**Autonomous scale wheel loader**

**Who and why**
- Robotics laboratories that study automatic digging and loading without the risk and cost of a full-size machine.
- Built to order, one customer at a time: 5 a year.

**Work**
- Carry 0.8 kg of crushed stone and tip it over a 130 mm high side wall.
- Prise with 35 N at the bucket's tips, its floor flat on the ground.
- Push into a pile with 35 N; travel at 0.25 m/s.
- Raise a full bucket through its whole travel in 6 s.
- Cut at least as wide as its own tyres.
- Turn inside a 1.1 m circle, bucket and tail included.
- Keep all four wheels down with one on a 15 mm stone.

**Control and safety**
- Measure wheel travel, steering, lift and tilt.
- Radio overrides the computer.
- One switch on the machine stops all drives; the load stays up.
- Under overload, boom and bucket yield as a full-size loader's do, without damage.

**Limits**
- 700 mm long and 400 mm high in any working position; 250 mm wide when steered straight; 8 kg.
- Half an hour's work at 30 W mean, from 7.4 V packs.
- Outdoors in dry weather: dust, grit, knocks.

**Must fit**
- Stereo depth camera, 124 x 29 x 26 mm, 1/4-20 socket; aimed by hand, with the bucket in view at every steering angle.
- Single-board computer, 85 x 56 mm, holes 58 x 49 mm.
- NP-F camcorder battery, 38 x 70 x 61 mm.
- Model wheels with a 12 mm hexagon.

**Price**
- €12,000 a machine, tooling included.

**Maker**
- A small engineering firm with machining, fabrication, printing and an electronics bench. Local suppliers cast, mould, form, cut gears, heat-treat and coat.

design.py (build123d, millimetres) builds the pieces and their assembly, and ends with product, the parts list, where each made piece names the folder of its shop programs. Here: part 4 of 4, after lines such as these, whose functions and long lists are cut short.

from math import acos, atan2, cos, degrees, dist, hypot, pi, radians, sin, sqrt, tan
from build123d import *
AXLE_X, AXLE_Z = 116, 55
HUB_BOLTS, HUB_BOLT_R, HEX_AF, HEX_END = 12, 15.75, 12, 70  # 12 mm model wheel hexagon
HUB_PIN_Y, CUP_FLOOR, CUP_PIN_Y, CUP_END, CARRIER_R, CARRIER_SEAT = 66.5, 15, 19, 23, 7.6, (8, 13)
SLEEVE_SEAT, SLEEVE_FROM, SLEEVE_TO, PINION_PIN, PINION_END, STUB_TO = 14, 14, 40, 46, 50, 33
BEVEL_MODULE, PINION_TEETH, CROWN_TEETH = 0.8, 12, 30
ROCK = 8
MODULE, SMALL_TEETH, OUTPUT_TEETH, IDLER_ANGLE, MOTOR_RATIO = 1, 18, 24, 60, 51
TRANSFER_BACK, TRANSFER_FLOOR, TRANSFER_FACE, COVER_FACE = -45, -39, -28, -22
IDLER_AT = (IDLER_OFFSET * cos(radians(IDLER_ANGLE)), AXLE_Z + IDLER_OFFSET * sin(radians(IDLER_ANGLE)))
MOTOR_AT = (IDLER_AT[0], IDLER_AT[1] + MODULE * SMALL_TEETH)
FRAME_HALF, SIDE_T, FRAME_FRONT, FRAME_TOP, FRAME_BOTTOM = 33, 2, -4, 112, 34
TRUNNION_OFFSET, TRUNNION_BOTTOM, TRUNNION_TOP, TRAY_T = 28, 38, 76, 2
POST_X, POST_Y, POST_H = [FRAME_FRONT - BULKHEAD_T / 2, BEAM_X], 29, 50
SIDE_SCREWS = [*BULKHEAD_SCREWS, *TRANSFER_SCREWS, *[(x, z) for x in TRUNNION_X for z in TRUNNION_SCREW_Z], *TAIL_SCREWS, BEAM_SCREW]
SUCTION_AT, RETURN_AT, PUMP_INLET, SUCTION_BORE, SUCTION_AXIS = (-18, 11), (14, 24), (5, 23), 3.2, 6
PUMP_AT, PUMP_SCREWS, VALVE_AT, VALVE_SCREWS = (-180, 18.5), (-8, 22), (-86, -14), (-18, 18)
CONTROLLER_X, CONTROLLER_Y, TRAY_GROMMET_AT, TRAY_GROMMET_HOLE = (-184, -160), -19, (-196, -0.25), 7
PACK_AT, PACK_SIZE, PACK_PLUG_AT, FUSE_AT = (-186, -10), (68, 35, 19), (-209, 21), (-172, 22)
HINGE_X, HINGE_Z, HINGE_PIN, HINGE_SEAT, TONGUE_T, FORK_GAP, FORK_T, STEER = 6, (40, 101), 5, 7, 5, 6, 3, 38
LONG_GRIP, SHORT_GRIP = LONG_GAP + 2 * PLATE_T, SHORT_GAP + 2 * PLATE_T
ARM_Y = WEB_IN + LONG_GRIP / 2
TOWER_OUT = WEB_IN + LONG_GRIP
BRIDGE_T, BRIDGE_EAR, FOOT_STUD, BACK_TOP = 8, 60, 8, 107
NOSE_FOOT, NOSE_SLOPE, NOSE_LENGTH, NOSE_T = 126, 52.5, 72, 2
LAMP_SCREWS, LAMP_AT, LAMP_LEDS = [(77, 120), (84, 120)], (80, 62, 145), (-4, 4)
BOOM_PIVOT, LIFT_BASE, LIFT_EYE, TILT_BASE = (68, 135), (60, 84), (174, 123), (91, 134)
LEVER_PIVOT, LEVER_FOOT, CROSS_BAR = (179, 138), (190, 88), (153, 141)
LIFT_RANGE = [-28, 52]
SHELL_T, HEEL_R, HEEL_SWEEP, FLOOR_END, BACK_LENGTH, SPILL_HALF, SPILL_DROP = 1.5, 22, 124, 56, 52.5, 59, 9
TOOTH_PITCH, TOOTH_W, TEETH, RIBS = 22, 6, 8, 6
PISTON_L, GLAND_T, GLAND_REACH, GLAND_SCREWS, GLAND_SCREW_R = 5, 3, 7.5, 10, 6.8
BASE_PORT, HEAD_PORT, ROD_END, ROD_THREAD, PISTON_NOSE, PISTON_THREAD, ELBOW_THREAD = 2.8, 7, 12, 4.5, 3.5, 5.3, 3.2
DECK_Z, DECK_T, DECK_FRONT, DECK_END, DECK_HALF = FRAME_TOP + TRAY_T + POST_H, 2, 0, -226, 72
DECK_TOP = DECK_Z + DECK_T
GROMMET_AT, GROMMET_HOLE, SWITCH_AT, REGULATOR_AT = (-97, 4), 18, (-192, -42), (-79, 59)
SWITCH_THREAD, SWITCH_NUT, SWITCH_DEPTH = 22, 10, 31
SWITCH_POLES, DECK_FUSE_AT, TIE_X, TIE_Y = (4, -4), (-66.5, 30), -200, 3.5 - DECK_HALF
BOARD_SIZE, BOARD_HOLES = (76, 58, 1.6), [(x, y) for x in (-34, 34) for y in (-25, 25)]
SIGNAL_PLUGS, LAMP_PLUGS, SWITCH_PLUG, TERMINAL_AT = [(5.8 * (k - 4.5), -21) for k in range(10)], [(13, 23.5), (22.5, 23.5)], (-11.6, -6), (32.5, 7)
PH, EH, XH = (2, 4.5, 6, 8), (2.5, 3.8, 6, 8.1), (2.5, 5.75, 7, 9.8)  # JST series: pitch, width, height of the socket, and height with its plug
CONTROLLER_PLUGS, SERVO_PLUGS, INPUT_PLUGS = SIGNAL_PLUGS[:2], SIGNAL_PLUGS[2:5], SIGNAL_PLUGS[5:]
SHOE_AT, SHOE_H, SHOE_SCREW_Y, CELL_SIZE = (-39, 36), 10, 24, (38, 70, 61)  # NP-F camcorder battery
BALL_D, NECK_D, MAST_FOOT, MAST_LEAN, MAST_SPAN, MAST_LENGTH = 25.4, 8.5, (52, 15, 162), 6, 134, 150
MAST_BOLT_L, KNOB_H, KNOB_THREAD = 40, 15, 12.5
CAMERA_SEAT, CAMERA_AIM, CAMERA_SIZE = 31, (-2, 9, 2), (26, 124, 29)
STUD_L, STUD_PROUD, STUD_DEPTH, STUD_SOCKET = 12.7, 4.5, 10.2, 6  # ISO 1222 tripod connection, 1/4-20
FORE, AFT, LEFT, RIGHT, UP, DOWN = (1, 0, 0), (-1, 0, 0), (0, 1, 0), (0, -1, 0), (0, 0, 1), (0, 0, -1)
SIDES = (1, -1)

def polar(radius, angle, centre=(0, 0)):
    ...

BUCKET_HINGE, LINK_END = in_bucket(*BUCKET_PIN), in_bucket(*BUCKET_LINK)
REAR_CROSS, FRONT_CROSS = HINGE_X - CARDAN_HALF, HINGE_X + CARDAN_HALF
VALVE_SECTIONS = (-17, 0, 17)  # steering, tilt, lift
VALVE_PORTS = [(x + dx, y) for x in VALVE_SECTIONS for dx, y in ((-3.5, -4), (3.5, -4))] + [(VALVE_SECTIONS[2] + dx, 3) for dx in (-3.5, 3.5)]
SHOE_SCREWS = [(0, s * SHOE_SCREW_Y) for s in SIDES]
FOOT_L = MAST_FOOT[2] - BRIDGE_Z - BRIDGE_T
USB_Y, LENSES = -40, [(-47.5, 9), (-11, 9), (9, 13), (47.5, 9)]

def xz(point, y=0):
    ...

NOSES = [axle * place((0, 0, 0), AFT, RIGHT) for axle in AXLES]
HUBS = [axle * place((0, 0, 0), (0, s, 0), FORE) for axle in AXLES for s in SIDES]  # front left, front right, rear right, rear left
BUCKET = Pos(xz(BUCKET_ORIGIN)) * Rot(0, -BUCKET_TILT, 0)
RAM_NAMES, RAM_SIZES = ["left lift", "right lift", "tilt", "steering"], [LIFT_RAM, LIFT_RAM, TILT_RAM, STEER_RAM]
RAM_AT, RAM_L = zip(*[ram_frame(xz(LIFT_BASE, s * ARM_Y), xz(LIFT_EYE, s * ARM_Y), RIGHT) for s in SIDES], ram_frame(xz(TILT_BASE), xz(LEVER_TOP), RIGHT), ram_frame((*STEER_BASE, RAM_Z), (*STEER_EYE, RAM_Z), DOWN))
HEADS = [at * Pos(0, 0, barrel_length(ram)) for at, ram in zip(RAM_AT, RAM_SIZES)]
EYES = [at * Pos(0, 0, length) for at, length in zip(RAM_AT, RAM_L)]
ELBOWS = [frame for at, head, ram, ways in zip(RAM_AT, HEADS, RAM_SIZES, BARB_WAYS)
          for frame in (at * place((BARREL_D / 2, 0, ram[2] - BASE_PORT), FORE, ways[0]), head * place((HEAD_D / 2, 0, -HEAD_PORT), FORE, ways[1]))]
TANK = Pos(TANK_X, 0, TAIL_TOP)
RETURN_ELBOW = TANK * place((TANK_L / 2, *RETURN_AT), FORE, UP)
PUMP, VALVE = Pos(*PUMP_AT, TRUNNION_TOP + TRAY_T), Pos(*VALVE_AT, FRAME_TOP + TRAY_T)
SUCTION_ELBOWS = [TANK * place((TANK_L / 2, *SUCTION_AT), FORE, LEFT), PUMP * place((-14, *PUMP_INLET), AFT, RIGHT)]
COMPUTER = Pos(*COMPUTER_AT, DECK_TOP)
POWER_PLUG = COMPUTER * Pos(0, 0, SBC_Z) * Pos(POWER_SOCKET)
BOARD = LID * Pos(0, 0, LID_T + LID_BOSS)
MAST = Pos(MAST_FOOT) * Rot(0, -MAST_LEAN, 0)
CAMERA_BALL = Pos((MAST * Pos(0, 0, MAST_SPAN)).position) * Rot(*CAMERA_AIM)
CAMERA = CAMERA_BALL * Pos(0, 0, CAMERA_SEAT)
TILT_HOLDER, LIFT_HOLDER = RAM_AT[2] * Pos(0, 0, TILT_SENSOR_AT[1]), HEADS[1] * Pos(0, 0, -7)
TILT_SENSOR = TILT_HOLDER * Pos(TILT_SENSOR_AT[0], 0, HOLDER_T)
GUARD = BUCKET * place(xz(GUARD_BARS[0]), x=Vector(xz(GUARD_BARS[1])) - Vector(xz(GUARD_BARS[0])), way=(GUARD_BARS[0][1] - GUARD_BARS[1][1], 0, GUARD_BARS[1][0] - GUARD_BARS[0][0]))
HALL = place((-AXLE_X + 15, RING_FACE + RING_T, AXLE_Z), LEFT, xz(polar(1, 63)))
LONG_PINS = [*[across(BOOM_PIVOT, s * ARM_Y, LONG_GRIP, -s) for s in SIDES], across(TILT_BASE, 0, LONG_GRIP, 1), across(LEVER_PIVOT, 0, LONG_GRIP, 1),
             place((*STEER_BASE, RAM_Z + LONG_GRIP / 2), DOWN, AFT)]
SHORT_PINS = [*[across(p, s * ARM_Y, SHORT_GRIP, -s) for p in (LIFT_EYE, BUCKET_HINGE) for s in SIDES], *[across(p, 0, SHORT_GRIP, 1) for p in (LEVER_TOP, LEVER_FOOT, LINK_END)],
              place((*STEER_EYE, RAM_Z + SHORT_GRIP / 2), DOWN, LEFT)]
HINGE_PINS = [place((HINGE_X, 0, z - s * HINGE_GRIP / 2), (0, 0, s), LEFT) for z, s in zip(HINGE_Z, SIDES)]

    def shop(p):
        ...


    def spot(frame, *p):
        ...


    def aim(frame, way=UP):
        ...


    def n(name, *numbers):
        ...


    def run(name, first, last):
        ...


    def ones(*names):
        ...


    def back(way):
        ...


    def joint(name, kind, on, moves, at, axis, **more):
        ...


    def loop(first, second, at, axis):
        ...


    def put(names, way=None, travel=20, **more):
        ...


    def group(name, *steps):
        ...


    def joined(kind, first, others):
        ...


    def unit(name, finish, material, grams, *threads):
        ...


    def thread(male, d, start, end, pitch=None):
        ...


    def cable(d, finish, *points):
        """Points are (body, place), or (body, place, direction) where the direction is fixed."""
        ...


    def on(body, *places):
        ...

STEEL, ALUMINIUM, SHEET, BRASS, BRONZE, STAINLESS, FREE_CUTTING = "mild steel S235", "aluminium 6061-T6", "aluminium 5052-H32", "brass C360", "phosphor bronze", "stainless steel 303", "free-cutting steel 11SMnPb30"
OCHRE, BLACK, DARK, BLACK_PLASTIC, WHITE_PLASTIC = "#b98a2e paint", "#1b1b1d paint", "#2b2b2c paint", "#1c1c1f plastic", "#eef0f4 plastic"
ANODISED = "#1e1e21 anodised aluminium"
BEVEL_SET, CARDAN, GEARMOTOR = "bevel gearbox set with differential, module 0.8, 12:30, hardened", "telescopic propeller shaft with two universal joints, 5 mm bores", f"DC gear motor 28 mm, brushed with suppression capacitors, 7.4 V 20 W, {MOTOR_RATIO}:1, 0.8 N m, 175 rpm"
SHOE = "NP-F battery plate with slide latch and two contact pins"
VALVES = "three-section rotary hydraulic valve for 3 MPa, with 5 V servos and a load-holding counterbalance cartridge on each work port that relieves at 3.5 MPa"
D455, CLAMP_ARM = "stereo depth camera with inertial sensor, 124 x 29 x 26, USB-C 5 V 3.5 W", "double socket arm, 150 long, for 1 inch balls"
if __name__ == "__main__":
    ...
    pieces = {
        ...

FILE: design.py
        **{name: {"bought": size} for name, size in {
            "Flap screw": "ISO4762 M2x6", "Deck screw": "ISO7380 M3x8", "Bracket screw": "ISO7380 M3x25", "Sensor screw": "TAPPING 2.2x6.5", "Mast bolt": f"ISO4017 M6x{MAST_BOLT_L}", "Flap nut": "ISO4032 M2", "Deck nut": "ISO10511 M3", "Wheel nut": "ISO10511 M4",
            "Knob washer": "ISO7089 M6", "E-clip": "DIN6799 3.2", "Bracket insert": "INSERT M3x4", "Case dowel": "ISO2338 4x20", "Drive pin": "ISO2338 2x10", "Hub pin": "ISO2338 2x10",
            "Pinion bearing inner": "BEARING 685", "Pinion bearing outer": "BEARING 685", "Wheel bearing inner": "BEARING 686", "Wheel bearing outer": "BEARING 686", "Wheel magnet": "MAGNET 4x2",
            "Differential bearing inner": "BEARING 6800", "Differential bearing outer": "BEARING 6800", "Clinch nut": "CLINCH M3",
            "Piston seal": "ORING 8x1", "Gland seal": "ORING 8x1", "Rod seal": "ORING 5x1", "Lamp LED": "LED 3"}.items()},
        "Tyre": unit("model loader tyre 110 x 38 with foam insert", "#26272a rubber", "rubber NR", 125),
        "Bevel pinion": unit(BEVEL_SET, "steel", "case-hardening steel 16MnCr5", 7),
        "Crown wheel": unit(BEVEL_SET, "steel", "case-hardening steel 16MnCr5", 6),
        "Differential case": unit(BEVEL_SET, "steel", "case-hardening steel 16MnCr5", 15),
        **{name: unit(BEVEL_SET, "steel", "case-hardening steel 16MnCr5", 8) for name in ("Crown side gear", "Far side gear")},
        "Needle bearing": unit("drawn cup needle bearing HK0509, 5 x 9 x 9", "steel", "bearing steel 100Cr6", 2),
        "Thrust washer": unit("oil-filled thrust washer 5 x 12 x 1", "bronze", "sintered bronze", 0.7),
        "End yoke": unit(CARDAN, "blackened steel", "steel C45", 4, thread(False, 3, (0, -5, 9.5), (0, -2.5, 9.5))),
        "Cardan cross": unit(CARDAN, "steel", "steel C45", 0.5),
        "Slip yoke": unit(CARDAN, "blackened steel", "steel C45", 7),
        "Bar yoke": unit(CARDAN, "blackened steel", "steel C45", 4),
        "Gearmotor": unit(GEARMOTOR, "steel", "steel", 165, *[thread(False, 2.5, (x, 0, 0), (x, 0, -5)) for x in (-10, 10)]),
        "Gearmotor shaft": unit(GEARMOTOR, "steel", "steel", 3),
        "Pump": unit("hydraulic gear pump with brushless motor and 3 MPa relief valve, 7.4 V 40 W, 0.4 l/min", "aluminium", "aluminium", 135,
                     thread(False, 6, (-14, *PUMP_INLET), (-8.5, *PUMP_INLET)), *[thread(False, 3, (x, 0, 0), (x, 0, 4.8)) for x in PUMP_SCREWS]),
        "Suction elbow": unit("hydraulic elbow M6 with clamping sleeve, for 6 x 4 hose", "nickel", "brass", 5, thread(True, 6, (0, 0, 0), (0, 0, -4))),
        "Valve block": unit(VALVES, ANODISED, "aluminium", 150, *[thread(False, 3, (x, 0, 0), (x, 0, 6)) for x in VALVE_SCREWS]),
        "Hose elbow": unit("hydraulic elbow M3 with clamping sleeve, for 3 mm hose", "blackened steel", "brass", 0.9, thread(True, 3, (0, 0, 0), (0, 0, -ELBOW_THREAD))),
        "Motor controller": unit("speed controller 7.4 V 20 A, brushed or brushless, with heat sink", ANODISED, "aluminium", 22),
        "Drive battery": unit("lithium polymer pack 7.4 V 2 Ah with protection and thermistor", "#274a8c plastic", "plastic", 98),
        "Battery strap": {**unit("hook-and-loop band 12 mm, webbing", "black fabric", "fabric", 1), "flexible": True},
        "Fuse holder": unit("in-line holder with 15 A blade fuse", BLACK_PLASTIC, "PA6", 9),
        "Deck fuse holder": unit("in-line holder with 5 A blade fuse", BLACK_PLASTIC, "PA6", 9),
        "Battery plug": unit("XT30 plug and socket, 15 A", "#d9b31c plastic", "PA6", 2),  # the mated pair as one piece
        "Tray grommet": unit("cable grommet for a 7 mm hole", "black rubber", "rubber NBR", 0.3),
        "Cable tie": {**unit("cable tie 2.5 mm, weatherproof", BLACK_PLASTIC, "PA6", 0.2), "flexible": True},
        "Main switch": unit("latching stop button with 40 mm red head, two break contacts 12 V 15 A, M22 x 1.5 bush", "#c8282c plastic", "PA6", 45, thread(True, SWITCH_THREAD, (0, 0, -1), (0, 0, -14), 1.5)),
        "Switch nut": unit("ring nut M22 x 1.5", BLACK_PLASTIC, "PA6", 3, thread(False, SWITCH_THREAD, (0, 0, SWITCH_NUT), (0, 0, 0), 1.5)),
        "Receiver": unit("radio receiver 2.4 GHz, 10 channels, 5 V", BLACK_PLASTIC, "ABS", 9),
        "Regulator": unit("step-down regulator 7.4 V to 5 V 5 A", "aluminium", "aluminium", 24),
        "Computer": unit("single-board computer 85 x 56, 5 V 10 W, with heat sink and fan", "#1f6b3a plastic", "FR4", 62),
        "Memory card": unit("microSD card", BLACK_PLASTIC, "PC", 0.3),
        "Power plug": unit("angled USB-C plug of the computer's 5 V 3 A lead", BLACK_PLASTIC, "PVC", 3),
        "Three-way plug": unit("JST PH plug and socket, three ways, 2 A", WHITE_PLASTIC, "PA6", 0.3),
        "Two-way plug": unit("JST PH plug and socket, two ways, 2 A", WHITE_PLASTIC, "PA6", 0.2),
        "Three-way EH plug": unit("JST EH plug and socket, three ways, 3 A", WHITE_PLASTIC, "PA6", 0.4),
        "Two-way EH plug": unit("JST EH plug and socket, two ways, 3 A", WHITE_PLASTIC, "PA6", 0.3),
        "Two-way XH plug": unit("JST XH plug and socket, two ways, 3 A", WHITE_PLASTIC, "PA6", 0.4),
        "Contact pin": unit(SHOE, "brass", "brass", 0.1),
        "Battery shoe": unit(SHOE, BLACK_PLASTIC, "ABS", 30, *[thread(False, 3, (*p, 0), (*p, 7)) for p in SHOE_SCREWS]),
        "Deck battery": unit("NP-F lithium-ion battery 7.4 V 6.6 Ah with protection and thermistor", "#8c7c78 plastic", "ABS", 290),
        "Deck post": unit("hexagon standoff M3 x 50, male and female", "aluminium", "aluminium", 6, thread(True, 3, (0, 0, 0), (0, 0, -8)), thread(False, 3, (0, 0, POST_H), (0, 0, POST_H - 8))),
        "Grommet": unit("cable grommet for an 18 mm hole", "#55565c rubber", "rubber EPDM", 1.5),
        "Wheel encoder": unit("Hall latch module with lamp, 5 V", "#8a1c22 plastic", "FR4", 1.5),
        "Angle magnet": unit("disc magnet 4 x 2, magnetised across its diameter", "nickel", "steel", 0.2),
        "Steering angle encoder": unit("magnetic angle encoder module, 5 V, analogue", "#1f6b3a plastic", "FR4", 1),
        "Tilt position sensor": unit("optical range sensor 5 V, used as linear encoder", "#2e2f33 plastic", "ABS", 2),
        "Lift position sensor": unit("miniature optical range sensor 5 V, used as linear encoder", BLACK_PLASTIC, "ABS", 0.5),
        "Mast clamp half": unit(CLAMP_ARM, "#3a3b40 anodised aluminium", "aluminium", 92),
        "Mast spring": unit(CLAMP_ARM, "stainless steel", "stainless steel 304", 1),
        "Foot ball": unit("1 inch mount ball with M6 stud", ANODISED, "aluminium", 27, thread(True, 6, (0, 0, FOOT_L + 1.5), (0, 0, FOOT_L + FOOT_STUD + 0.5))),
        "Camera ball": unit("1 inch mount ball with 1/4-20 camera plate", ANODISED, "aluminium", 58, thread(False, 6.35, (0, 0, CAMERA_SEAT), (0, 0, CAMERA_SEAT - STUD_DEPTH))),
        "Wing knob": unit("wing knob M6", "#3a3b40 plastic", "PA6-GF30", 7, thread(False, 6, (0, 0, 0), (0, 0, KNOB_THREAD))),
        "Depth camera": unit(D455, "#a9b2bd aluminium", "aluminium", 104, thread(False, 6.35, (0, 0, 0), (0, 0, STUD_SOCKET))),
        "Camera stud": unit("socket set screw 1/4-20 x 1/2", "stainless steel", STAINLESS, 2.4, thread(True, 6.35, (0, 0, 0), (0, 0, -STUD_L))),
        "Camera window": unit(D455, "#141518 plastic", "glass", 12),
        "USB plug": unit("USB-C plug of the camera's lead", BLACK_PLASTIC, "PVC", 4),
    }

    BARRELS = [*n("Lift cylinder barrel", 1, 2), *ones("Tilt cylinder barrel", "Steering cylinder barrel")]
    PISTON_RODS = [*n("Lift piston rod", 1, 2), *ones("Tilt piston rod", "Steering piston rod")]
    ROD_ENDS = ["Clevis-1", "Clevis-2", "Rod eye-1", "Clevis-3"]
    ON_BARREL = [[], ones("Lift sensor holder", "Lift position sensor"), [*ones("Tilt sensor holder", "Tilt position sensor"), *n("Sensor screw", 1, 2)], []]
    TARGETS = [[], ["Lift target-1"], ["Tilt target-1"], []]
    ROD_PINS = [["Short pin-1", "E-clip-6"], ["Short pin-2", "E-clip-7"], [], ["Short pin-8", "E-clip-13"]]
    BOARD_PLUGS = [*run("Two-way EH plug", 1, len(CONTROLLER_PLUGS)), *run("Three-way EH plug", 1, len(SERVO_PLUGS)), *run("Three-way plug", 1, len(INPUT_PLUGS)),
                   *run("Two-way plug", 1, len(LAMP_PLUGS)), "Two-way XH plug-1"]
    WHEELS = ["front left wheel", "front right wheel", "rear right wheel", "rear left wheel"]
    ARMS = ones("Left lift arm", "Right lift arm")
    SIDE_GEARS = [f"{name} side gear-{k}" for k in (1, 2) for name in ("Crown", "Far")]
    FRONT_PLATES = [*n("Web plate", 1, 2), *n("Tower plate", 1, 2), *n("Tilt lug", 1, 2), *n("Tongue", 1, 2), *ones("Shelf", "Back plate", "Nose plate", "Mast bridge", "Steering horn", "Hinge rib")]
    ON_SHELL = [*n("Bucket side", 1, 2), "Cutting edge-1", *n("Skid", 1, 2), *run("Bucket lug", 1, 4), *n("Link lug", 1, 2), *run("Guard rib", 1, RIBS)]

    def axle_parts(k):
        return [*[f"{name}-{k}" for name in ("Axle case", "Pinion sleeve", "Needle bearing", "Thrust washer", "Pinion bearing outer")], *run("Axle screw", 8 * k - 7, 8 * k),
                *[c for name in ("Axle tube", "Differential bearing outer", "Wheel bearing outer") for c in n(name, 2 * k - 1, 2 * k)]]

    def differential_parts(k):
        return [f"Differential case-{k}", f"Crown wheel-{k}", *n("Differential bearing inner", 2 * k - 1, 2 * k)]

    def hub_bolts(k):
        return run("Hub bolt", HUB_BOLTS * (k - 1) + 1, HUB_BOLTS * k)

    def magnets(k):
        return run("Wheel magnet", 1, HUB_BOLTS) * (WHEELS[k - 1] == "rear right wheel")

    def wheel_parts(k):
        return [*[f"{name}-{k}" for name in ("Axle shaft", "Drive pin", "Wheel bearing inner", "Hex hub", "Hub pin", "Rim", "Tyre", "Wheel nut", "Hub cap")], SIDE_GEARS[k - 1], *hub_bolts(k), *magnets(k)]

    def gland_screws(k):
        return run("Gland screw", GLAND_SCREWS * k + 1, GLAND_SCREWS * (k + 1))

    bodies = {
        "rear frame": ["Bulkhead-1"],
        "rear axle": [*axle_parts(2), "Trunnion stub-1"],
        "rear differential": differential_parts(2),
        "propeller": [*ones("Output shaft", "Output gear", "Rear propeller shaft", "End yoke"), "Bevel pinion-2", *run("Pinion bearing inner", 2, 4), *n("Drive pin", 6, 7), *n("Set screw", 1, 2)],
        "idler": ["Idler gear-1"],
        "motor": ["Gearmotor shaft-1", "Motor gear-1", "Set screw-4"],
        "rear cross": ["Cardan cross-1"], "slip yoke": ["Slip yoke-1"], "bar yoke": ["Bar yoke-1"], "front cross": ["Cardan cross-2"],
        "front propeller": ["End yoke-2", "Front propeller shaft-1", "Bevel pinion-1", "Pinion bearing inner-1", "Drive pin-5", "Set screw-3"],
        "front frame": [*FRONT_PLATES, *axle_parts(1), *run("Saddle", 1, 3), *run("Saddle screw", 1, 6), *n("Hinge pin", 1, 2), *run("E-clip", 14, 17), *n("Set screw", 5, 6), *n("Mud flap", 1, 2),
                        *run("Trim screw", 7, 14), *run("Long pin", 1, 3), *run("E-clip", 1, 3), "Short bush-7",
                        *[c for name in ("Flap screw", "Flap nut", "Lamp lens", "Lamp LED") for c in run(name, 1, 4)],
                        *ones("Nose cap", "Steady bush", "Lift base pin", "Angle magnet", "Left fender", "Right fender", "Left lamp", "Right lamp", "Foot ball")],
        "front differential": differential_parts(1),
        **{name: wheel_parts(k) for k, name in enumerate(WHEELS, 1)},
        "boom": [*ARMS, "Cross bar-1", *n("Lever lug", 1, 2), *n("Arm bush", 1, 2), *run("Short bush", 1, 4), "Long pin-4", "E-clip-4"],
        "lever": ["Tilt lever-1", "Long bush-5", *n("Short pin", 5, 6), *n("E-clip", 10, 11)],
        "link": ["Tilt link-1", *n("Short bush", 5, 6)],
        "bucket": ["Bucket shell-1", *ON_SHELL, *[c for name in ("Side cutter", "Wear plate", "Reflector", "Tie lug", "Side rib") for c in n(name, 1, 2)], *run("Bucket tooth", 1, TEETH), *run("Guard bar", 1, 4),
                   *run("Guard plate", 1, RIBS - 1), *n("Short pin", 3, 4, 7), *n("E-clip", 8, 9, 12)],
        **{f"{name} barrel": [BARRELS[k], *[f"{piece}-{k + 1}" for piece in ("Gland", "Gland seal", "Rod seal", "Long bush")], *gland_screws(k), *n("Hose elbow", 2 * k + 1, 2 * k + 2), *ON_BARREL[k]] for k, name in enumerate(RAM_NAMES)},
        **{f"{name} rod": [PISTON_RODS[k], f"Piston-{k + 1}", f"Piston seal-{k + 1}", ROD_ENDS[k], *TARGETS[k], *ROD_PINS[k]] for k, name in enumerate(RAM_NAMES)},
        "mast": [*n("Mast clamp half", 1, 2), *ones("Mast spring", "Mast bolt", "Knob washer", "Wing knob")],
        "camera": ones("Camera ball", "Camera stud", "Depth camera", "Camera window", "USB plug"),
    }

    # Removable thread lock goes on the set screws, both ends of the piston rods, the foot ball, the camera's stud in its ball and the flap nuts.
    joins = [
        # TIG fillets on the front frame, the boom and the bucket
        *joined("weld", "Shelf-1", ["Back plate-1", *n("Web plate", 1, 2), *n("Tower plate", 1, 2)]),
        *joined("weld", "Back plate-1", [*n("Web plate", 1, 2), *n("Tower plate", 1, 2), *n("Tongue", 1, 2), "Steering horn-1", "Hinge rib-1"]), *joined("weld", "Hinge rib-1", n("Tongue", 1, 2)),
        *[[plate, web, "weld"] for plate in ones("Nose plate", "Mast bridge") for web in n("Web plate", 1, 2)],
        *joined("weld", "Nose plate-1", n("Tilt lug", 1, 2)),
        *joined("weld", "Cross bar-1", [*ARMS, *n("Lever lug", 1, 2)]),
        *joined("weld", "Bucket shell-1", ON_SHELL),
        *joined("weld", "Cutting edge-1", [*run("Bucket tooth", 1, TEETH), *n("Bucket side", 1, 2)]),
        *[[f"{name}-{k}", f"Bucket side-{k}", "weld"] for name in ("Side cutter", "Wear plate", "Tie lug") for k in (1, 2)],
        *[[bar, rib, "weld"] for bar in run("Guard bar", 1, 4) for rib in n("Guard rib", 1, RIBS)],
        *[[f"Guard plate-{k}", rib, "weld"] for k in range(1, RIBS) for rib in n("Guard rib", k, k + 1)], *[[f"Side rib-{k}", f"Wear plate-{k}", "weld"] for k in (1, 2)],
        # Bushes, bearings and pins; the inner rings on half shafts and differentials have a transition fit
        *joined("press", "Bulkhead-1", run("Hinge bush", 1, 4)),
        *joined("press", "Transfer case-1", [*n("Case dowel", 1, 2), "Pinion bearing outer-3"]), ["Pinion bearing outer-4", "Transfer cover-1", "press"],
        *joined("press", "Output shaft-1", [*n("Pinion bearing inner", 3, 4), "Drive pin-7"]), ["Steady bush-1", "Back plate-1", "press"], *joined("press", "Deck-1", run("Clinch nut", 1, 4)),
        *[[f"{a}-{k}", f"{b}-{k}", "press"] for k in (1, 2) for a, b in (("Trunnion bush", "Trunnion block"), ("Pinion sleeve", "Axle case"),
                                                                    ("Needle bearing", "Pinion sleeve"), ("Pinion bearing outer", "Pinion sleeve"), ("Pinion bearing inner", "Bevel pinion"))],
        *[[f"Drive pin-{4 + k}", f"Bevel pinion-{k}", "press"] for k in (1, 2)], *[[f"Arm bush-{k}", arm, "press"] for k, arm in enumerate(ARMS, 1)],
        ["Nose cap-1", "Axle case-1", "press"], ["Trunnion stub-1", "Axle case-2", "press"],
        *[[f"Differential bearing inner-{k}", f"Differential case-{(k + 1) // 2}", "press"] for k in range(1, 5)],
        *[[f"{name}-{k}", f"Axle shaft-{k}", "press"] for k in range(1, 5) for name in ("Wheel bearing inner", "Hub pin", "Drive pin")],
        *[[f"{kind} bearing outer-{k}", f"Axle tube-{k}", "press"] for k in range(1, 5) for kind in ("Wheel", "Differential")],
        *[[f"Long bush-{k + 1}", host, "press"] for k, host in enumerate([*BARRELS, "Tilt lever-1"])],
        *[[f"Short bush-{k + 1}", host, "press"] for k, host in enumerate([*ARMS, *ARMS, *n("Tilt link", 1, 1), "Steering horn-1"])],
        *joined("press", "Sensor bracket-1", n("Bracket insert", 1, 2)),  # melted in
        *[[f"Long pin-{k + 1}", lug, "press"] for k, lug in enumerate([*n("Tower plate", 1, 2), "Tilt lug-2", "Lever lug-2", "Ram anchor-1"])],
        *[[f"Short pin-{k + 1}", lug, "press"] for k, lug in enumerate([*n("Clevis", 1, 2), *n("Bucket lug", 1, 4), *n("Tilt lever", 1, 1), "Link lug-2", "Clevis-3"])],
        *[[f"E-clip-{k + 1}", pin, "snap"] for k, pin in enumerate(run("Long pin", 1, len(LONG_PINS)) + run("Short pin", 1, len(SHORT_PINS)) + n("Hinge pin", 1, 2) + n("Lift base pin", 1, 1))],
        # Tyre beads, small sensors and lamps are glued; controllers, fuse holders, plug, receiver and regulator sit on foam tape
        *[[f"Tyre-{k}", f"Rim-{k}", "glue"] for k in range(1, 5)],
        *[[f"{name}-{k}", "Left lamp-1" if k < 3 else "Right lamp-1", "glue"] for name in ("Lamp lens", "Lamp LED") for k in range(1, 5)],
        *[[f"Reflector-{k}", f"Wear plate-{k}", "glue"] for k in (1, 2)],
        *joined("glue", "Pump tray-1", n("Motor controller", 1, 2)), ["Angle magnet-1", "Hinge pin-2", "glue"], ["Lift sensor holder-1", BARRELS[1], "glue"], ["Lift target-1", PISTON_RODS[1], "glue"],
        *[[*ones(a, b), "glue"] for a, b in (("Fuse holder", "Battery tray"), ("Battery plug", "Battery tray"), ("Deck fuse holder", "Deck"), ("Receiver", "Valve tray"), ("Regulator", "Deck"), ("Wheel encoder", "Sensor bracket"), ("Steering angle encoder", "Angle sensor housing"),
                                             ("Tilt sensor holder", "Tilt cylinder barrel"), ("Lift position sensor", "Lift sensor holder"), ("Tilt target", "Tilt piston rod"))],
        *joined("glue", "Hub cap-3", magnets(3)), *joined("solder", "Control board-1", BOARD_PLUGS),
        *joined("tie", "Battery strap-1", ones("Battery tray", "Drive battery")), ["Cable tie-1", "Deck-1", "tie"], ["Deck battery-1", "Battery shoe-1", "snap"],
        ["USB plug-1", "Depth camera-1", "press"], *joined("press", "Computer-1", ones("Power plug", "Memory card")),  # the springs in the sockets hold plugs and card
    ]

    CARRIERS, DRIVEN = ["front frame"] * 3 + ["rear frame"], ["boom", "boom", "lever", "front frame"]
    TILT_SHUT = {"tilt ram": 0}
    STROKES = [{}, {"range": [-24.1, 31.3], "after": TILT_SHUT}, {"range": [-24.3, 1.6]}, {"range": [-14, 12]}]
    HINGE_AT, BALL_RANGE = (HINGE_X, 0, sum(HINGE_Z) / 2), {"tilt": [-30, 30], "lean": [-30, 30], "turn": [-180, 180]}
    joints = [
        joint("steer", "hinge", "rear frame", "front frame", HINGE_AT, UP, range=[-STEER, STEER], holds_by="load"),
        joint("lift", "hinge", "front frame", "boom", xz(BOOM_PIVOT), RIGHT, range=LIFT_RANGE, after=TILT_SHUT, holds_by=[BARRELS[1], "Piston seal-2"]),
        joint("tilt", "hinge", "boom", "bucket", xz(BUCKET_HINGE), RIGHT),  # it follows the tilt ram and the boom through the Z-bar
        joint("rock", "hinge", "rear frame", "rear axle", (-AXLE_X, 0, AXLE_Z), FORE, range=[-ROCK, ROCK], holds_by="load", lifted=True),  # it rocks on uneven ground
        joint("rear wheels", "hinge", "rear axle", "rear differential", (-AXLE_X, 0, AXLE_Z), LEFT),
        joint("front wheels", "hinge", "front frame", "front differential", (AXLE_X, 0, AXLE_Z), LEFT),
        *[joint(name, "hinge", f"{name.split()[0]} differential", name, spot(hub, 0, 0, CARRIER_SEAT[0]), LEFT) for name, hub in zip(WHEELS, HUBS)],
        joint("propeller", "hinge", "rear frame", "propeller", (TRANSFER_FLOOR, 0, AXLE_Z), FORE),
        joint("idler", "hinge", "rear frame", "idler", (TRANSFER_FLOOR, *IDLER_AT), FORE),
        joint("motor", "hinge", "rear frame", "motor", (TRANSFER_BACK, *MOTOR_AT), FORE),
        joint("rear cross", "hinge", "propeller", "rear cross", (REAR_CROSS, 0, AXLE_Z), LEFT),
        joint("slip yoke", "hinge", "rear cross", "slip yoke", (REAR_CROSS, 0, AXLE_Z), UP),
        joint("slip", "slide", "slip yoke", "bar yoke", (HINGE_X, 0, AXLE_Z), FORE),
        joint("front cross", "hinge", "bar yoke", "front cross", (FRONT_CROSS, 0, AXLE_Z), UP),
        joint("front propeller", "hinge", "front frame", "front propeller", (AXLE_X - SLEEVE_TO, 0, AXLE_Z), FORE),
        joint("lever", "hinge", "boom", "lever", xz(LEVER_PIVOT), RIGHT),
        joint("link", "hinge", "lever", "link", xz(LEVER_FOOT), RIGHT),
        *[joint(f"{name} base", "hinge", CARRIERS[k], f"{name} barrel", spot(RAM_AT[k], 0, 0, 0), aim(RAM_AT[k], LEFT)) for k, name in enumerate(RAM_NAMES)],
        *[joint(f"{name} ram", "slide", f"{name} barrel", f"{name} rod", spot(HEADS[k], 0, 0, 0), aim(RAM_AT[k]), **STROKES[k]) for k, name in enumerate(RAM_NAMES)],
        joint("mast", "ball", "front frame", "mast", MAST_FOOT, aim(MAST), range=BALL_RANGE, holds_by=["Mast clamp half-1", "Foot ball-1"]),
        joint("camera", "ball", "mast", "camera", spot(CAMERA_BALL, 0, 0, 0), UP, range=BALL_RANGE, holds_by=["Mast clamp half-1", "Camera ball-1"]),
    ]

    def bearing(kind, k):
        return [f"{kind} bearing outer-{k}", f"{kind} bearing inner-{k}"]

    def axle_steps(k, name, plug):
        nose, crown = aim(NOSES[k - 1]), aim(HUBS[2 * k - 2])
        ends = [(2 * k - 1, crown), (2 * k, back(crown))]
        return [
            group(f"{name} pinion", put(f"Pinion sleeve-{k}"), put(f"Needle bearing-{k}", back(nose), 11), put(bearing("Pinion", k), nose, 8), put(f"Thrust washer-{k}", back(nose), 3),
                  put(f"Bevel pinion-{k}", back(nose), 40), put(f"Drive pin-{4 + k}", LEFT, 12)),
            group(f"{name} shafts", put([f"Differential case-{k}", f"Crown wheel-{k}", *SIDE_GEARS[2 * k - 2:2 * k]]), *[put(bearing("Differential", i), way, 17) for i, way in ends],
                  *[put(f"Axle shaft-{i}", way, 9) for i, way in ends], put(n("Drive pin", 2 * k - 1, 2 * k), FORE, 12)),
            *[group(f"tube {i}", put(f"Axle tube-{i}"), put(bearing("Wheel", i), way, 8)) for i, way in ends],
            group(name, put(f"Axle case-{k}"), put(plug, back(nose), 10), put(f"@tube {2 * k}", back(crown), 5), put(run("Axle screw", 8 * k - 3, 8 * k), back(crown), 8), put(f"@{name} shafts", crown, 95),
                  put(f"@tube {2 * k - 1}", crown, 75), put(run("Axle screw", 8 * k - 7, 8 * k - 4), crown, 8), put(f"@{name} pinion", nose, 15),
                  *[put(f"Hex hub-{i}", way, 20) for i, way in ends], put(n("Hub pin", 2 * k - 1, 2 * k), FORE, 13)),
        ]

    def ram_steps(k):
        name, out, i = RAM_NAMES[k], aim(RAM_AT[k]), k + 1
        return [
            group(f"{name} piston", put(f"Piston-{i}"), put(f"Piston seal-{i}", out, 5), put(PISTON_RODS[k], out, 6)),
            group(f"{name} gland", put(f"Gland-{i}"), put(f"Gland seal-{i}", back(out), 7), put(f"Rod seal-{i}", out, 4)),
            group(f"{name} ram", put(BARRELS[k]), *[put(c, back(out) if k == 2 else aim(RAM_AT[k], LEFT), 52) for c in ON_BARREL[k][:1]],
                  put(f"Long bush-{i}", aim(RAM_AT[k], RIGHT), 17), put(n("Hose elbow", 2 * i - 1, 2 * i), aim(RAM_AT[k], FORE), 5), *[put(c, aim(RAM_AT[k], LEFT)) for c in ON_BARREL[k][1:2]], *[put(c, out, 8) for c in ON_BARREL[k][2:]],
                  put(f"@{name} piston", out, 75), put(f"@{name} gland", out, 60), put(gland_screws(k), out, 8), *[put(c, out, 12) for c in TARGETS[k]], put(ROD_ENDS[k], out, 8)),
        ]

    def pin_steps(kind, k):
        frame, clip = (LONG_PINS[k - 1], k) if kind == "Long" else (SHORT_PINS[k - 1], k + len(LONG_PINS))
        return [put(f"{kind} pin-{k}", aim(frame, DOWN), 2.5 + (LONG_GRIP if kind == "Long" else SHORT_GRIP)), put(f"E-clip-{clip}", aim(frame, AFT), 6)]

    def wheel_steps(k):
        out, cap = aim(HUBS[k - 1]), f"Hub cap-{k}"
        encoder = [group("encoder cap", put(cap), put(magnets(k), back(out), 4))] if magnets(k) else []
        return [group(f"wheel {k}", put(f"Rim-{k}"), put(f"Tyre-{k}", back(out), 40)), put(f"@wheel {k}", out, 45), put(f"Wheel nut-{k}", out, 12),
                *encoder, put("@encoder cap" if encoder else cap, out, 12), put(hub_bolts(k), out, 8)]

    def side_steps(k, hand, out):
        two = (2 * k - 1, 2 * k)
        return [
            group(f"{hand} fender", put(f"{hand} fender-1"), put(f"Mud flap-{k}", DOWN, 10), put(n("Flap screw", *two), AFT, 8), put(n("Flap nut", *two), FORE, 4)),
            group(f"{hand} lamp", put(f"{hand} lamp-1"), put(n("Lamp LED", *two), AFT, 12), put(n("Lamp lens", *two), FORE, 7)),
            put(f"@{hand} fender", out), put(n("Trim screw", *[6 + i for i in two]), out, 6), put(f"@{hand} lamp", out), put(n("Trim screw", *[10 + i for i in two]), out, 6),
            put(f"{hand} wheel guard-1", out), put(n("Trim screw", *two), out, 6), put(f"Grille-{k}", out), put(n("Grille screw", *two), out, 6),
        ]

    def box_steps(k, hand, out):
        two = (2 * k - 1, 2 * k)
        return [put(f"{hand} side box-1", out), put(n("Box screw", *two), out, 36), put(f"Trim screw-{4 + k}", FORE, 6), put(f"{hand} steps-1", out), put(n("Tapping screw", *two), out, 8),
                put(f"Bumper-{k}", FORE, 10), put(f"Tapping screw-{4 + k}", FORE, 12)]

    HANDS = [(1, "Left", LEFT), (2, "Right", RIGHT)]
    SCREWS_A_SIDE, OFF_NOSE, BEHIND, ALONG_FLOOR = len(SIDE_SCREWS), xz(polar(1, 90 - NOSE_SLOPE)), aim(BUCKET, xz(polar(1, 270 - HEEL_SWEEP))), aim(BUCKET, FORE)
    order = [
        *axle_steps(1, "front axle", "Nose cap-1"), *axle_steps(2, "rear axle", "Trunnion stub-1"),
        *[step for k in range(4) for step in ram_steps(k)],
        *[group(f"trunnion {k}", put(f"Trunnion block-{k}"), put(f"Trunnion bush-{k}", way, 12)) for k, way in ((1, AFT), (2, FORE))],
        group("output", put("Output shaft-1"), put("Output gear-1", FORE, 26), put("Set screw-1", DOWN, 6)),
        group("transfer cover", put("Transfer cover-1"), put(bearing("Pinion", 4), AFT, 8)),
        group("transfer", put("Transfer case-1"), put(n("Case dowel", 1, 2), FORE, 22), put(bearing("Pinion", 3), FORE, 18), put(ones("Gearmotor", "Gearmotor shaft"), AFT, 18), put(n("Motor screw", 1, 2), FORE, 22),
              put("Motor gear-1", FORE, 14), put("Set screw-4", UP, 16), put("Idler gear-1", FORE, 18), put("@output", FORE, 32), put("@transfer cover", FORE, 15), put(run("Cover screw", 1, 4), FORE, 14),
              put("Drive pin-7", RIGHT, 12)),
        group("drive line", put("@rear axle"), put("@trunnion 1", FORE, 32), put("@trunnion 2", AFT, 15), put("Rear propeller shaft-1", FORE, 9), put("@transfer", FORE, 9),
              put([*n("End yoke", 1, 2), *n("Cardan cross", 1, 2), "Slip yoke-1", "Bar yoke-1"], FORE, 9), put("Set screw-2", DOWN, 5)),
        group("right side", put("Ram anchor-1"), put("@steering ram", FORE, 14), *pin_steps("Long", 5), put("Right side plate-1", RIGHT), put(run("Frame screw", 2 * SCREWS_A_SIDE + 1, 2 * SCREWS_A_SIDE + 2), RIGHT, 10)),
        group("bulkhead", put("Bulkhead-1"), put(n("Hinge bush", 1, 3), UP, 5), put(n("Hinge bush", 2, 4), DOWN, 5)),
        group("pump", put("Pump-1"), put("Suction elbow-2", AFT, 6)),
        group("pump tray", put("Pump tray-1"), put("Tray grommet-1", UP, 6), put("@pump", UP), put(n("Unit screw", 1, 2), DOWN, 8), put(n("Motor controller", 1, 2), UP)),
        group("valve tray", put("Valve tray-1"), put("Valve block-1", UP), put(n("Unit screw", 3, 4), DOWN, 8), put("Receiver-1", UP)),
        group("battery tray", put("Battery tray-1"), put(ones("Drive battery", "Fuse holder", "Battery plug"), UP), put("Battery strap-1", in_place="tied")),
        group("tank", put("Oil tank-1"), put(["Suction elbow-1", "Hose elbow-9"], FORE, 6), put("Tank gasket-1", UP), put("Tank lid-1", UP), put(run("Lid screw", 1, 4), UP, 12), put("Filler plug-1", UP, 8)),
        group("tail", put("Tail weight-1"), put("Tail bar-1", FORE), put(n("Weight screw", 1, 2), FORE, 18)),
        group("front weldment", put("Shelf-1"), put("Back plate-1", AFT), put(n("Tongue", 1, 2), AFT), put(ones("Steering horn", "Hinge rib"), AFT, 45), put(n("Web plate", 1, 2), UP),
              put("Nose plate-1", OFF_NOSE, 30), put("Mast bridge-1", AFT, 35), put(n("Tilt lug", 1, 2), OFF_NOSE), put("Tower plate-1", LEFT), put("Tower plate-2", RIGHT)),
        group("boom weldment", put("Cross bar-1"), put("Lever lug-1", LEFT, 25), put("Lever lug-2", RIGHT, 25), put(ARMS[0], LEFT, 8), put(ARMS[1], RIGHT, 8)),
        group("bucket weldment", put("Bucket shell-1"), put("Cutting edge-1", ALONG_FLOOR), put(n("Skid", 1, 2), aim(BUCKET, DOWN)), put([*run("Bucket lug", 1, 4), *n("Link lug", 1, 2)], BEHIND),
              put(run("Guard rib", 1, RIBS), aim(BUCKET)), put(run("Guard bar", 1, 4), LEFT, 2 * SPILL_HALF + 2), put(run("Guard plate", 1, RIBS - 1), aim(GUARD), 8), put(run("Bucket tooth", 1, TEETH), ALONG_FLOOR),
              *[put(f"{name}-{k}", way, 10) for name in ("Bucket side", "Side cutter", "Wear plate", "Tie lug", "Side rib") for k, _, way in HANDS]),
        group("lever", put("Tilt lever-1"), put("Long bush-5", RIGHT, 17)),
        group("link", put("Tilt link-1"), put(n("Short bush", 5, 6), RIGHT, 7)),
        group("boom", put("@boom weldment"), *[put([f"Arm bush-{k}", *n("Short bush", k, k + 2)], way, 13) for k, _, way in HANDS], put("@lever", FORE), *pin_steps("Long", 4), put("@link", FORE), *pin_steps("Short", 6)),

        group("front frame", put("@front weldment"), put("Short bush-7", DOWN, 7), put("@front axle", DOWN, 25), put(run("Saddle", 1, 3), DOWN), put(run("Saddle screw", 1, 6), DOWN, 22),
              put("Front propeller shaft-1", AFT, 40), put("Steady bush-1", AFT, 28), put(["@left lift ram"], aim(RAM_AT[0]), 75), put(["@right lift ram"], aim(RAM_AT[1]), 75),
              put("Lift base pin-1", LEFT, 2 * TOWER_OUT + 5), put(n("E-clip", 16, 17), UP, 6),
              put("@tilt ram", aim(RAM_AT[2]), 25), *pin_steps("Long", 3)),
        group("angle sensor", put("Angle sensor housing-1"), put("Steering angle encoder-1", DOWN, 8)),
        group("bracket", put("Sensor bracket-1"), put(n("Bracket insert", 1, 2), UP, 6), put("Wheel encoder-1", LEFT, 10)),
        group("deck", put("Deck-1"), put(run("Clinch nut", 1, 4), DOWN, 4), put("Grommet-1", UP, 6), put("Main switch-1", UP, 33), put("Switch nut-1", DOWN, 32), put("Outrigger-1", UP), put(run("Deck screw", 5, 8), UP, 10), put(run("Deck nut", 1, 4), DOWN, 6),
              put(["Battery shoe-1", *n("Contact pin", 1, 2)], UP), put(n("Deck screw", 9, 10), DOWN, 10), put(ones("Regulator", "Deck fuse holder"), UP)),
        group("control board", put("Control board-1"), put(BOARD_PLUGS, UP, 10)),
        group("computer", put("Computer case-1"), put("Computer-1", UP, 25), put("Memory card-1", FORE, 16), put("Computer lid-1", UP), put(run("Computer screw", 1, 4), UP, 28),
              put("@control board", UP), put(run("Tapping screw", 7, 10), UP, 8)),
        group("camera", put("Camera ball-1"), put("Camera stud-1", aim(CAMERA), 10), put(ones("Depth camera", "Camera window"), aim(CAMERA), 6)),

        put("@drive line"), put("Left side plate-1", LEFT, 55), put(run("Frame screw", 3, 8), LEFT, 10), put("@tail", AFT), put("Post beam-1", UP), put(run("Frame screw", 9, SCREWS_A_SIDE), LEFT, 10),
        put("@right side", RIGHT, 55), put(run("Frame screw", SCREWS_A_SIDE + 3, 2 * SCREWS_A_SIDE), RIGHT, 10), put("@bulkhead", FORE, 55), put(n("Frame screw", 1, 2), LEFT, 10), put(n("Frame screw", SCREWS_A_SIDE + 1, SCREWS_A_SIDE + 2), RIGHT, 10),
        put("@pump tray", path=[shop((0, 0, 3)), shop((8, 0, 0)), shop((0, 0, 50))]), put(run("Tray screw", 3, 6), UP, 50), put("@tank", UP, 45), put(n("Tank screw", 1, 2), DOWN, 24), put("@battery tray", DOWN, 30), put(n("Tray screw", 1, 2), DOWN, 10),
        put("@valve tray", UP), put(run("Deck post", 1, 4), UP, 10), *[step for hand in HANDS for step in box_steps(*hand)],
        put("@front frame", FORE, 25), put("Hinge pin-1", DOWN, 18), put("Hinge pin-2", UP, 18), *[put(f"E-clip-{14 + k}", aim(HINGE_PINS[k], AFT), 6) for k in range(2)],
        put(n("Set screw", 5, 6), LEFT, 6), put("Set screw-3", DOWN, 16), *pin_steps("Short", 8),
        put("Angle magnet-1", UP, 6), put("@angle sensor", UP), put(n("Housing screw", 1, 2), UP, 14),
        put("@boom", FORE, 70), *[step for kind, k in (("Long", 1), ("Long", 2), ("Short", 1), ("Short", 2), ("Short", 5)) for step in pin_steps(kind, k)],
        put("@bucket weldment", ALONG_FLOOR, 25), *[step for k in (3, 4, 7) for step in pin_steps("Short", k)], put("Reflector-1", LEFT, 5), put("Reflector-2", RIGHT, 5),
        *[step for hand in HANDS for step in side_steps(*hand)], *[step for k in range(1, 5) for step in wheel_steps(k)],
        put("@deck", UP), put(run("Deck screw", 1, 4), UP, 10), put("@computer", UP), put(run("Deck screw", 11, 14), UP, 30), put("Power plug-1", LEFT, 10), put("Deck battery-1", RIGHT, 70),
        put(n("Bracket spacer", 1, 2), DOWN, 10), put("@bracket", RIGHT, 45), put(n("Bracket screw", 1, 2), UP, 27),
        put("Foot ball-1", UP), put("Mast clamp half-2", RIGHT), put("Mast bolt-1", RIGHT, MAST_BOLT_L + 2), put("Mast spring-1", LEFT, 40), put("@camera", LEFT),
        put("Mast clamp half-1", LEFT, 32), put("Knob washer-1", LEFT, 17), put("Wing knob-1", LEFT, 15), put("USB plug-1", aim(CAMERA, DOWN), 9), put("Cable tie-1", in_place="tied"),
    ]

    def hose(*points):
        return cable(3, "black rubber", *points)

    def port(k, height):
        """From a barb of the valve block straight up."""
        return [(REAR, spot(VALVE, *VALVE_PORTS[k], 23), UP), (REAR, spot(VALVE, VALVE_PORTS[k][0] + 8, VALVE_PORTS[k][1], height))]

    def elbow(body, frame):
        return (body, spot(frame, 7.3, 0, 2), aim(frame, AFT))

    def over_hinge(y, z):
        return [(REAR, (-22, y, z + 3), FORE), (FRONT, (HINGE_X + 16, y, z), FORE)]

    def lift_hoses(k, s):
        barrel, inner, outer = f"{RAM_NAMES[k]} barrel", s * (ARM_Y - 5.7), s * (ARM_Y + 4.2)
        return [hose(*port(6 - 2 * k, 35 + 4 * k), *over_hinge(s * 12, 124), (FRONT, (50, outer, 116), FORE), *on(barrel, (72, outer, 114), (79, s * (ARM_Y + 1.5), 104)), elbow(barrel, ELBOWS[2 * k])),
                hose(*port(7 - 2 * k, 31), *over_hinge(s * 8, 124), (FRONT, (50, inner, 112), FORE), (barrel, (84, inner, 105)), elbow(barrel, ELBOWS[2 * k + 1]))]

    def to_board(k, series, plug, height):
        """Up through the grommet and in a bow down into a plug on the control board."""
        gate, top = polar(5.2 if k < 10 else 1.9, 36 * k if k < 10 else 120 * k, GROMMET_AT), spot(BOARD, *plug, BOARD_SIZE[2] + series[3])
        return [(REAR, (*gate, DECK_Z - 4), UP), (REAR, (*gate, DECK_TOP + 4), UP), (REAR, (gate[0] + (top[0] - gate[0]) / 8, gate[1] + (top[1] - gate[1]) / 8, top[2])),
                (REAR, ((gate[0] + top[0]) / 2 + (height - top[2]) / 4, (gate[1] + top[1]) / 2, height)), (REAR, top, DOWN)]

    def signal(k, colour, *points, height=None):
        return cable(1.6, colour, *points, *to_board(k, PH if SIGNAL_PLUGS[k] in INPUT_PLUGS else EH, SIGNAL_PLUGS[k], height or 234 - k))

    def from_front(y, z):
        return [(FRONT, (HINGE_X + 16, y, z), AFT), (REAR, (-22, y, z + 3), AFT), (REAR, (-78, y, 152))]

    def at_plug(end, y):
        return PACK_PLUG_AT[0] + 10 * end, PACK_PLUG_AT[1] + y, TRUNNION_BOTTOM + 2.6

    def at_switch(end, pole):
        return SWITCH_AT[0] + 4 * end, SWITCH_AT[1] + SWITCH_POLES[pole], DECK_TOP - SWITCH_DEPTH

    def through_tray(y):
        return [((TRAY_GROMMET_AT[0], TRAY_GROMMET_AT[1] + y, TRUNNION_TOP + z), UP) for z in (-3, 6)]

    def led_lead(s, k, pole):
        return LAMP_AT[0] - 12.5, s * (LAMP_AT[1] + LAMP_LEDS[k] + 1.25 * pole), LAMP_AT[2]

    def power(colour, *points, d=2.2):
        return cable(d, colour, *[(REAR, *p) if isinstance(p[0], tuple) else (REAR, p) for p in points])

    REAR, FRONT = "rear frame", "front frame"
    RED, GROUND, WHITE, ORANGE, BROWN, BLUE = "#c8282c plastic", "black plastic", "white plastic", "#e08a2c plastic", "#6b3a2a plastic", "#3f7fb5 plastic"
    # Drive rail, 7.4 V 15 A, from the lithium polymer pack through its plug, the fuse and the first pole of the main switch:
    #   controller 1 (20 A) feeds the gear motor (6 A at peak), controller 2 (20 A) the pump (6 A), by 1 mm2 wire.
    # Deck rail, 5 V 5 A, from the NP-F battery through a 5 A fuse and the regulator, on one ground with the drive rail:
    #   the computer (2 A) by its USB-C socket, with the camera on a USB socket (0.7 A),
    #   and the control board (1.2 A), whose USB lead goes to the computer. Its leads, plug by plug: pulse and ground for controllers 1 and 2 (EH, two ways);
    #   pulse, servo rail and ground for the steering, tilt and lift servo (EH, three ways); signal, 5 V and ground for the receiver and the
    #   wheel, steering, lift and tilt encoder (PH, three ways). Two cores go to each lamp (PH, two ways).
    # Servo rail, 5 V 2 A, from the control board (XH, two ways) through the second pole of the main switch and back; an input of the board reads it.
    # The main switch so stops motor, pump and servos. Without the pump's pressure the counterbalance cartridges stay shut, wherever a valve stands.
    cables = [
        cable(6, "black rubber", *[(REAR, spot(frame, 11.5, 0, SUCTION_AXIS), LEFT) for frame in SUCTION_ELBOWS]),
        hose((REAR, spot(PUMP, -6, -8, 34), UP), (REAR, (-172, 5, 125)), (REAR, spot(VALVE, -31, 4, 12), FORE)),
        hose((REAR, spot(VALVE, -31, -4, 12), AFT), (REAR, (-165, -9, 136)), (REAR, (-194, 10, 138)), elbow(REAR, RETURN_ELBOW)),
        *[hose((REAR, spot(VALVE, *VALVE_PORTS[k], 23), UP), (REAR, (x - 14, -24 - 3 * k, 148 - 2 * k)), (REAR, (x, -28.8, 122), DOWN), elbow("steering barrel", ELBOWS[6 + k])) for k, x in ((0, -64), (1, -31))],
        hose(*port(2, 43), *over_hinge(-4, 136), (FRONT, (58, -4, 137), FORE), ("tilt barrel", spot(RAM_AT[2], 10.5, 0, -4)), elbow("tilt barrel", ELBOWS[4])),
        hose(*port(3, 39), *over_hinge(-8, 136), (FRONT, (62, -8, 139)), *on("tilt barrel", spot(RAM_AT[2], 13, 6, 0), spot(RAM_AT[2], 13, 4, 19)), ("tilt barrel", spot(TILT_HOLDER, 10.5, 0, -1), aim(TILT_HOLDER)), elbow("tilt barrel", ELBOWS[5])),
        *lift_hoses(0, 1), *lift_hoses(1, -1),

        *[power(colour, ((PACK_AT[0] - PACK_SIZE[0] / 2, -k, 47), AFT), (-229 - k, 11, 44), (at_plug(-1, k), FORE)) for colour, k in ((RED, 2.5), (GROUND, -2.5))],
        power(RED, (at_plug(1, 2.5), FORE), ((FUSE_AT[0] - 14, FUSE_AT[1], 45), FORE)),
        power(RED, ((FUSE_AT[0] + 14, FUSE_AT[1], 47), FORE), (-153, 19, 57), (-170, 8, 66), *through_tray(1.2), (-192, 1, 102), (-193, -4, 116), (-196, -26, 123), (at_switch(-1, 0), UP)),
        power(RED, (at_switch(1, 0), DOWN), (-188, -30, 120), (-194, -18, 113), ((-192, -12, 99), DOWN), ((-192, -12, 91), DOWN)),
        *[cable(1.2, ORANGE, (REAR, at_switch(end, 1), DOWN), *on(REAR, (-177 + end, -45 + end, 127 + end), (-150, -14, 151 + end), (-116, 10, 150 + end)), *to_board(12, XH, (SWITCH_PLUG[0] + end * XH[0] / 2, SWITCH_PLUG[1]), 238 + end)) for end in SIDES],
        power(GROUND, (at_plug(1, -2.5), FORE), (-192, 14, 52), (-194, 4, 64), *through_tray(-1.2), (-190, -8, 100), (-188, -20, 104), ((-192, -26, 96), DOWN), ((-192, -26, 91), DOWN)),
        *[power(colour, ((-174, y, 86), UP), ((-174, y, 93), UP), (-176, y, 101), (-172, y, 106), (-168, y, 101), ((-170, y, 93), DOWN), ((-170, y, 86), DOWN)) for colour, y in ((RED, -12), (GROUND, -26))],
        *[power(colour, ((-174, y, 86), UP), (-160, y, 103), (-132, y / 2, 98), ((TRANSFER_BACK - 64, MOTOR_AT[0] + k, MOTOR_AT[1]), FORE)) for colour, y, k in ((BLUE, -16, 9), (ORANGE, -21, -9))],
        power(GROUND, ((-149.5, -14, 86), UP), (-141, -6, 101), (-137, 8, 104), (spot(PUMP, 30, -7, 24), AFT), d=3),

        *[power(GROUND, ((SHOE_AT[0] + k, SHOE_AT[1] + CELL_SIZE[1] / 2, DECK_TOP + 3), LEFT), (k - 33, 98, 182), (k - 30, 100, 204), (k - 52, 88, 216 + k), *end, d=2.4)
          for k, end in ((-1.3, [(-79, 68, 200), ((-85, 62, DECK_TOP + 12), DOWN)]), (1.3, [(-65, 70, 208), (-66, 48, 198), ((DECK_FUSE_AT[0], DECK_FUSE_AT[1] + 9, DECK_TOP + 16), DOWN)]))],
        power(RED, ((DECK_FUSE_AT[0], DECK_FUSE_AT[1] - 9, DECK_TOP + 16), UP), (-71, 27, 194), (-75, 44, 193), ((-76, 52, DECK_TOP + 12), DOWN)),
        power(GROUND, ((-80, 67, DECK_TOP + 12), UP), (-87, 72, 191), (-98, 77, 182), (spot(POWER_PLUG, 16, 6.5, 0), AFT), d=3),
        *[power(colour, ((-93, 53 + y, DECK_TOP + 12), UP), (-99, 50 + y, 200), (spot(BOARD, TERMINAL_AT[0] + 3.5, TERMINAL_AT[1] + y, 5), AFT), d=1.8) for colour, y in ((RED, -2.5), (GROUND, 2.5))],
        power("#c9ccd0 plastic", (spot(COMPUTER, -44, 1, 22), AFT), (-226, 36, 187), (-250, 26, 191), (-252, 26, 212), (-224, 40, 222), (spot(BOARD, -38, 10, 13), FORE), d=3),
        cable(4, "black rubber", ("camera", spot(CAMERA, 0, USB_Y, -31), aim(CAMERA, DOWN)), *on("mast", (30, -30, 277), (-6, -39, 241)),
              *on(REAR, (-70, -55, 217), (-132, -69, 187), (-168, -78, 173), (-198, -86, 163), (-213, -85, 149), (-199, -79, 136), (-182, -75, 148)),  # a free loop: 100 of slack for steering and mast
              (REAR, (TIE_X, -DECK_HALF - 2.3, DECK_Z + DECK_T / 2), AFT), *on(REAR, (-226, -73, 162), (-242, -48, 162), (-246, -12, 168), (-228, 24, 179)), (REAR, spot(COMPUTER, -44, 1, 14), FORE)),

        *[signal(k, colour, (REAR, (x, -30, 86), UP), *on(REAR, (x + 6, -26, 124), (-128, -4 * k, 146))) for k, colour, x in ((0, ORANGE, -174), (1, ORANGE, -150))],
        *[signal(2 + k, colour, (REAR, spot(VALVE, x, 37, 14), LEFT), *on(REAR, spot(VALVE, x, 44, 23), spot(VALVE, x / 2 - 5, 32, 36))) for k, (x, colour) in enumerate(zip(VALVE_SECTIONS, (BROWN, RED, BROWN)))],
        signal(5, BLUE, (REAR, (-50, 12, FRAME_TOP + TRAY_T + 10), UP), *on(REAR, (-58, 14, 144), (-82, 9, 149))),
        *[cable(1.2, colour, (REAR, spot(HALL, 17.5, 1.3 * k, 3), aim(HALL, FORE)), *on(REAR, *[(x + 0.9 * k, y, z - 0.9 * k) for x, y, z in ((-77, -91, 89), (-63, -76, 100), (-53, -58, 116), (-45, -40, 134), (-50, -30, 152), (-80, -8, 156))]),
                *to_board(6, PH, (SIGNAL_PLUGS[6][0], SIGNAL_PLUGS[6][1] + PH[0] * k), 230 + 3 * k)) for k, colour in ((-1, WHITE), (0, RED), (1, GROUND))],
        signal(7, RED, (REAR, (HINGE_X, 9, FRAME_TOP + 1), LEFT), *on(REAR, (HINGE_X - 2, 19, 120), (-12, 19, 139), (-70, 16, 154)), height=250),
        signal(8, GROUND, ("right lift barrel", spot(LIFT_HOLDER, -1.3, 12, 7.5), aim(LIFT_HOLDER, FORE)), *on("right lift barrel", (128, -39, 116), (112, -35.5, 113), (84, -36, 109)), (FRONT, (50, -29, 119), AFT), *from_front(-12, 128)),
        signal(9, GROUND, ("tilt barrel", spot(TILT_SENSOR, 4.5, 0, 0), aim(TILT_HOLDER, DOWN)), *on("tilt barrel", spot(TILT_HOLDER, 25.3, 0, -3), spot(RAM_AT[2], 20, 0, 14)), (FRONT, (58, -2, 146)), *from_front(0, 140), height=245),
        *[cable(1, WHITE, (FRONT, led_lead(s, 0, pole), AFT), (FRONT, (52, s * 44, 143 + pole / 2)), *from_front(s * 4 - 4, 144 + pole / 2), *to_board(10 + k, PH, (LAMP_PLUGS[k][0] + pole * PH[0] / 2, LAMP_PLUGS[k][1]), 262 + 5 * k + pole))
          for k, s in enumerate(SIDES) for pole in SIDES],
        *[cable(1, WHITE, (FRONT, led_lead(s, 0, pole), AFT), (FRONT, (LAMP_AT[0] - 19, s * (LAMP_AT[1] + 1.25 * pole), LAMP_AT[2] + pole)), (FRONT, led_lead(s, 1, pole), FORE)) for s in SIDES for pole in SIDES],
    ]

    product = {
        "name": "Autonomous scale wheel loader",
        "yearly": 5,
        "pieces": pieces, "bodies": bodies, "joins": joins, "joints": joints, "order": order, "cables": cables,
        "loops": [*[loop(f"{name} rod", DRIVEN[k], spot(EYES[k], 0, 0, 0), aim(RAM_AT[k], LEFT)) for k, name in enumerate(RAM_NAMES)],
                  loop("link", "bucket", xz(LINK_END), RIGHT), *[loop("front cross", "front propeller", (FRONT_CROSS, s * 4, AXLE_Z), LEFT) for s in SIDES]],
        # The gear motor drives the wheels; the train is listed back from the rear wheels
        "couples": [{"follows": "propeller", "drive": "rear wheels", "ratio": CROWN_TEETH / PINION_TEETH, "between": ["Bevel pinion-2", "Crown wheel-2"], "unit": True},
                    {"follows": "idler", "drive": "propeller", "ratio": -OUTPUT_TEETH / SMALL_TEETH, "between": ones("Idler gear", "Output gear")},
                    {"follows": "motor", "drive": "idler", "ratio": -1, "between": ones("Motor gear", "Idler gear")},
                    {"follows": "front wheels", "drive": "front propeller", "ratio": PINION_TEETH / CROWN_TEETH, "between": ones("Crown wheel", "Bevel pinion"), "unit": True},
                    *[{"follows": WHEELS[k], "drive": WHEELS[k - 1], "ratio": -1, "between": [SIDE_GEARS[k], SIDE_GEARS[k - 1]], "unit": True} for k in (1, 3)]],
        "stops": [{"joint": "rock", "at": ROCK, "between": ["Axle tube-4", "Left side plate-1"]}, {"joint": "rock", "at": -ROCK, "between": ["Axle tube-3", "Right side plate-1"]}],
        "rolls": {"along": shop(FORE), "wheels": [["front wheels", "Tyre-1"], ["front wheels", "Tyre-2"], ["rear wheels", "Tyre-3"], ["rear wheels", "Tyre-4"]], "driven_by": "rear wheels"},
        # The gear motor turns both differentials. A ram at 3 MPa pushes 235 N and pulls 176 N, and its valve meters its speed.
        "drives": [{"joint": "rear wheels", "by": ones("Gearmotor", "Gearmotor shaft"), "rated": 2.4, "peak": 5, "speed": 315},
                   *[{"joint": f"{name} ram", "by": [BARRELS[k], f"Piston-{k + 1}"], "rated": 176 * rams, "peak": 235 * rams, "speed": speed, "brake": True} for k, name, rams, speed in zip((1, 2, 3), RAM_NAMES[1:], (2, 1, 1), (12, 12, 5))]],
        "tools": [{"on": "Bucket shell-1", "at": shop(spot(BUCKET, 30, 0, SHELL_T)), "payload_kg": 0.8}],
        "digs": ["Cutting edge-1", *run("Bucket tooth", 1, TEETH)],
        "show": [{"move": {"lift": -27, "tilt ram": -12}, "seconds": 1}, {"move": {"rear wheels": 130, "lift": -27, "tilt ram": -12}, "seconds": 1}, {"move": {"lift": -24, "tilt ram": 1.5}, "seconds": 0.8},
                 {"move": {"rear wheels": 0, "steer": 30, "lift": -12, "tilt ram": 1.5}, "seconds": 1}, {"move": {"lift": 51, "tilt ram": 1.5}, "seconds": 1.2}, {"move": {"lift": 51, "tilt ram": -24}, "seconds": 0.9},
                 {"move": {"lift": 0, "tilt ram": 0, "steer": 0}, "seconds": 1.2}],
        "spec": {"grams": 7000, "volts": 7.4, "watts": 30, "run_hours": 0.5, "use": "outdoor", "mates": [["Camera stud-1", "1/4-20"]],
                 "loads": [{"on": "Cutting edge-1", "newtons": 91, "way": shop(AFT)}, *[{"in": barrel, "bar": 35} for barrel in BARRELS[1:]]],
                 "flows": [*[{"of": "oil", "bar": 35, "in": shop(spot(ELBOWS[2 * k], 6.5, 0, 2)), "out": shop(spot(RAM_AT[k], 0, 0, ram[2] + 2)), "bore": 1.2} for k, ram in enumerate(RAM_SIZES)],
                           {"of": "oil", "bar": 0, "in": shop(spot(TANK, 0, *SUCTION_AT)), "out": shop(spot(SUCTION_ELBOWS[0], 10.5, 0, SUCTION_AXIS)), "bore": 3}]},
    }
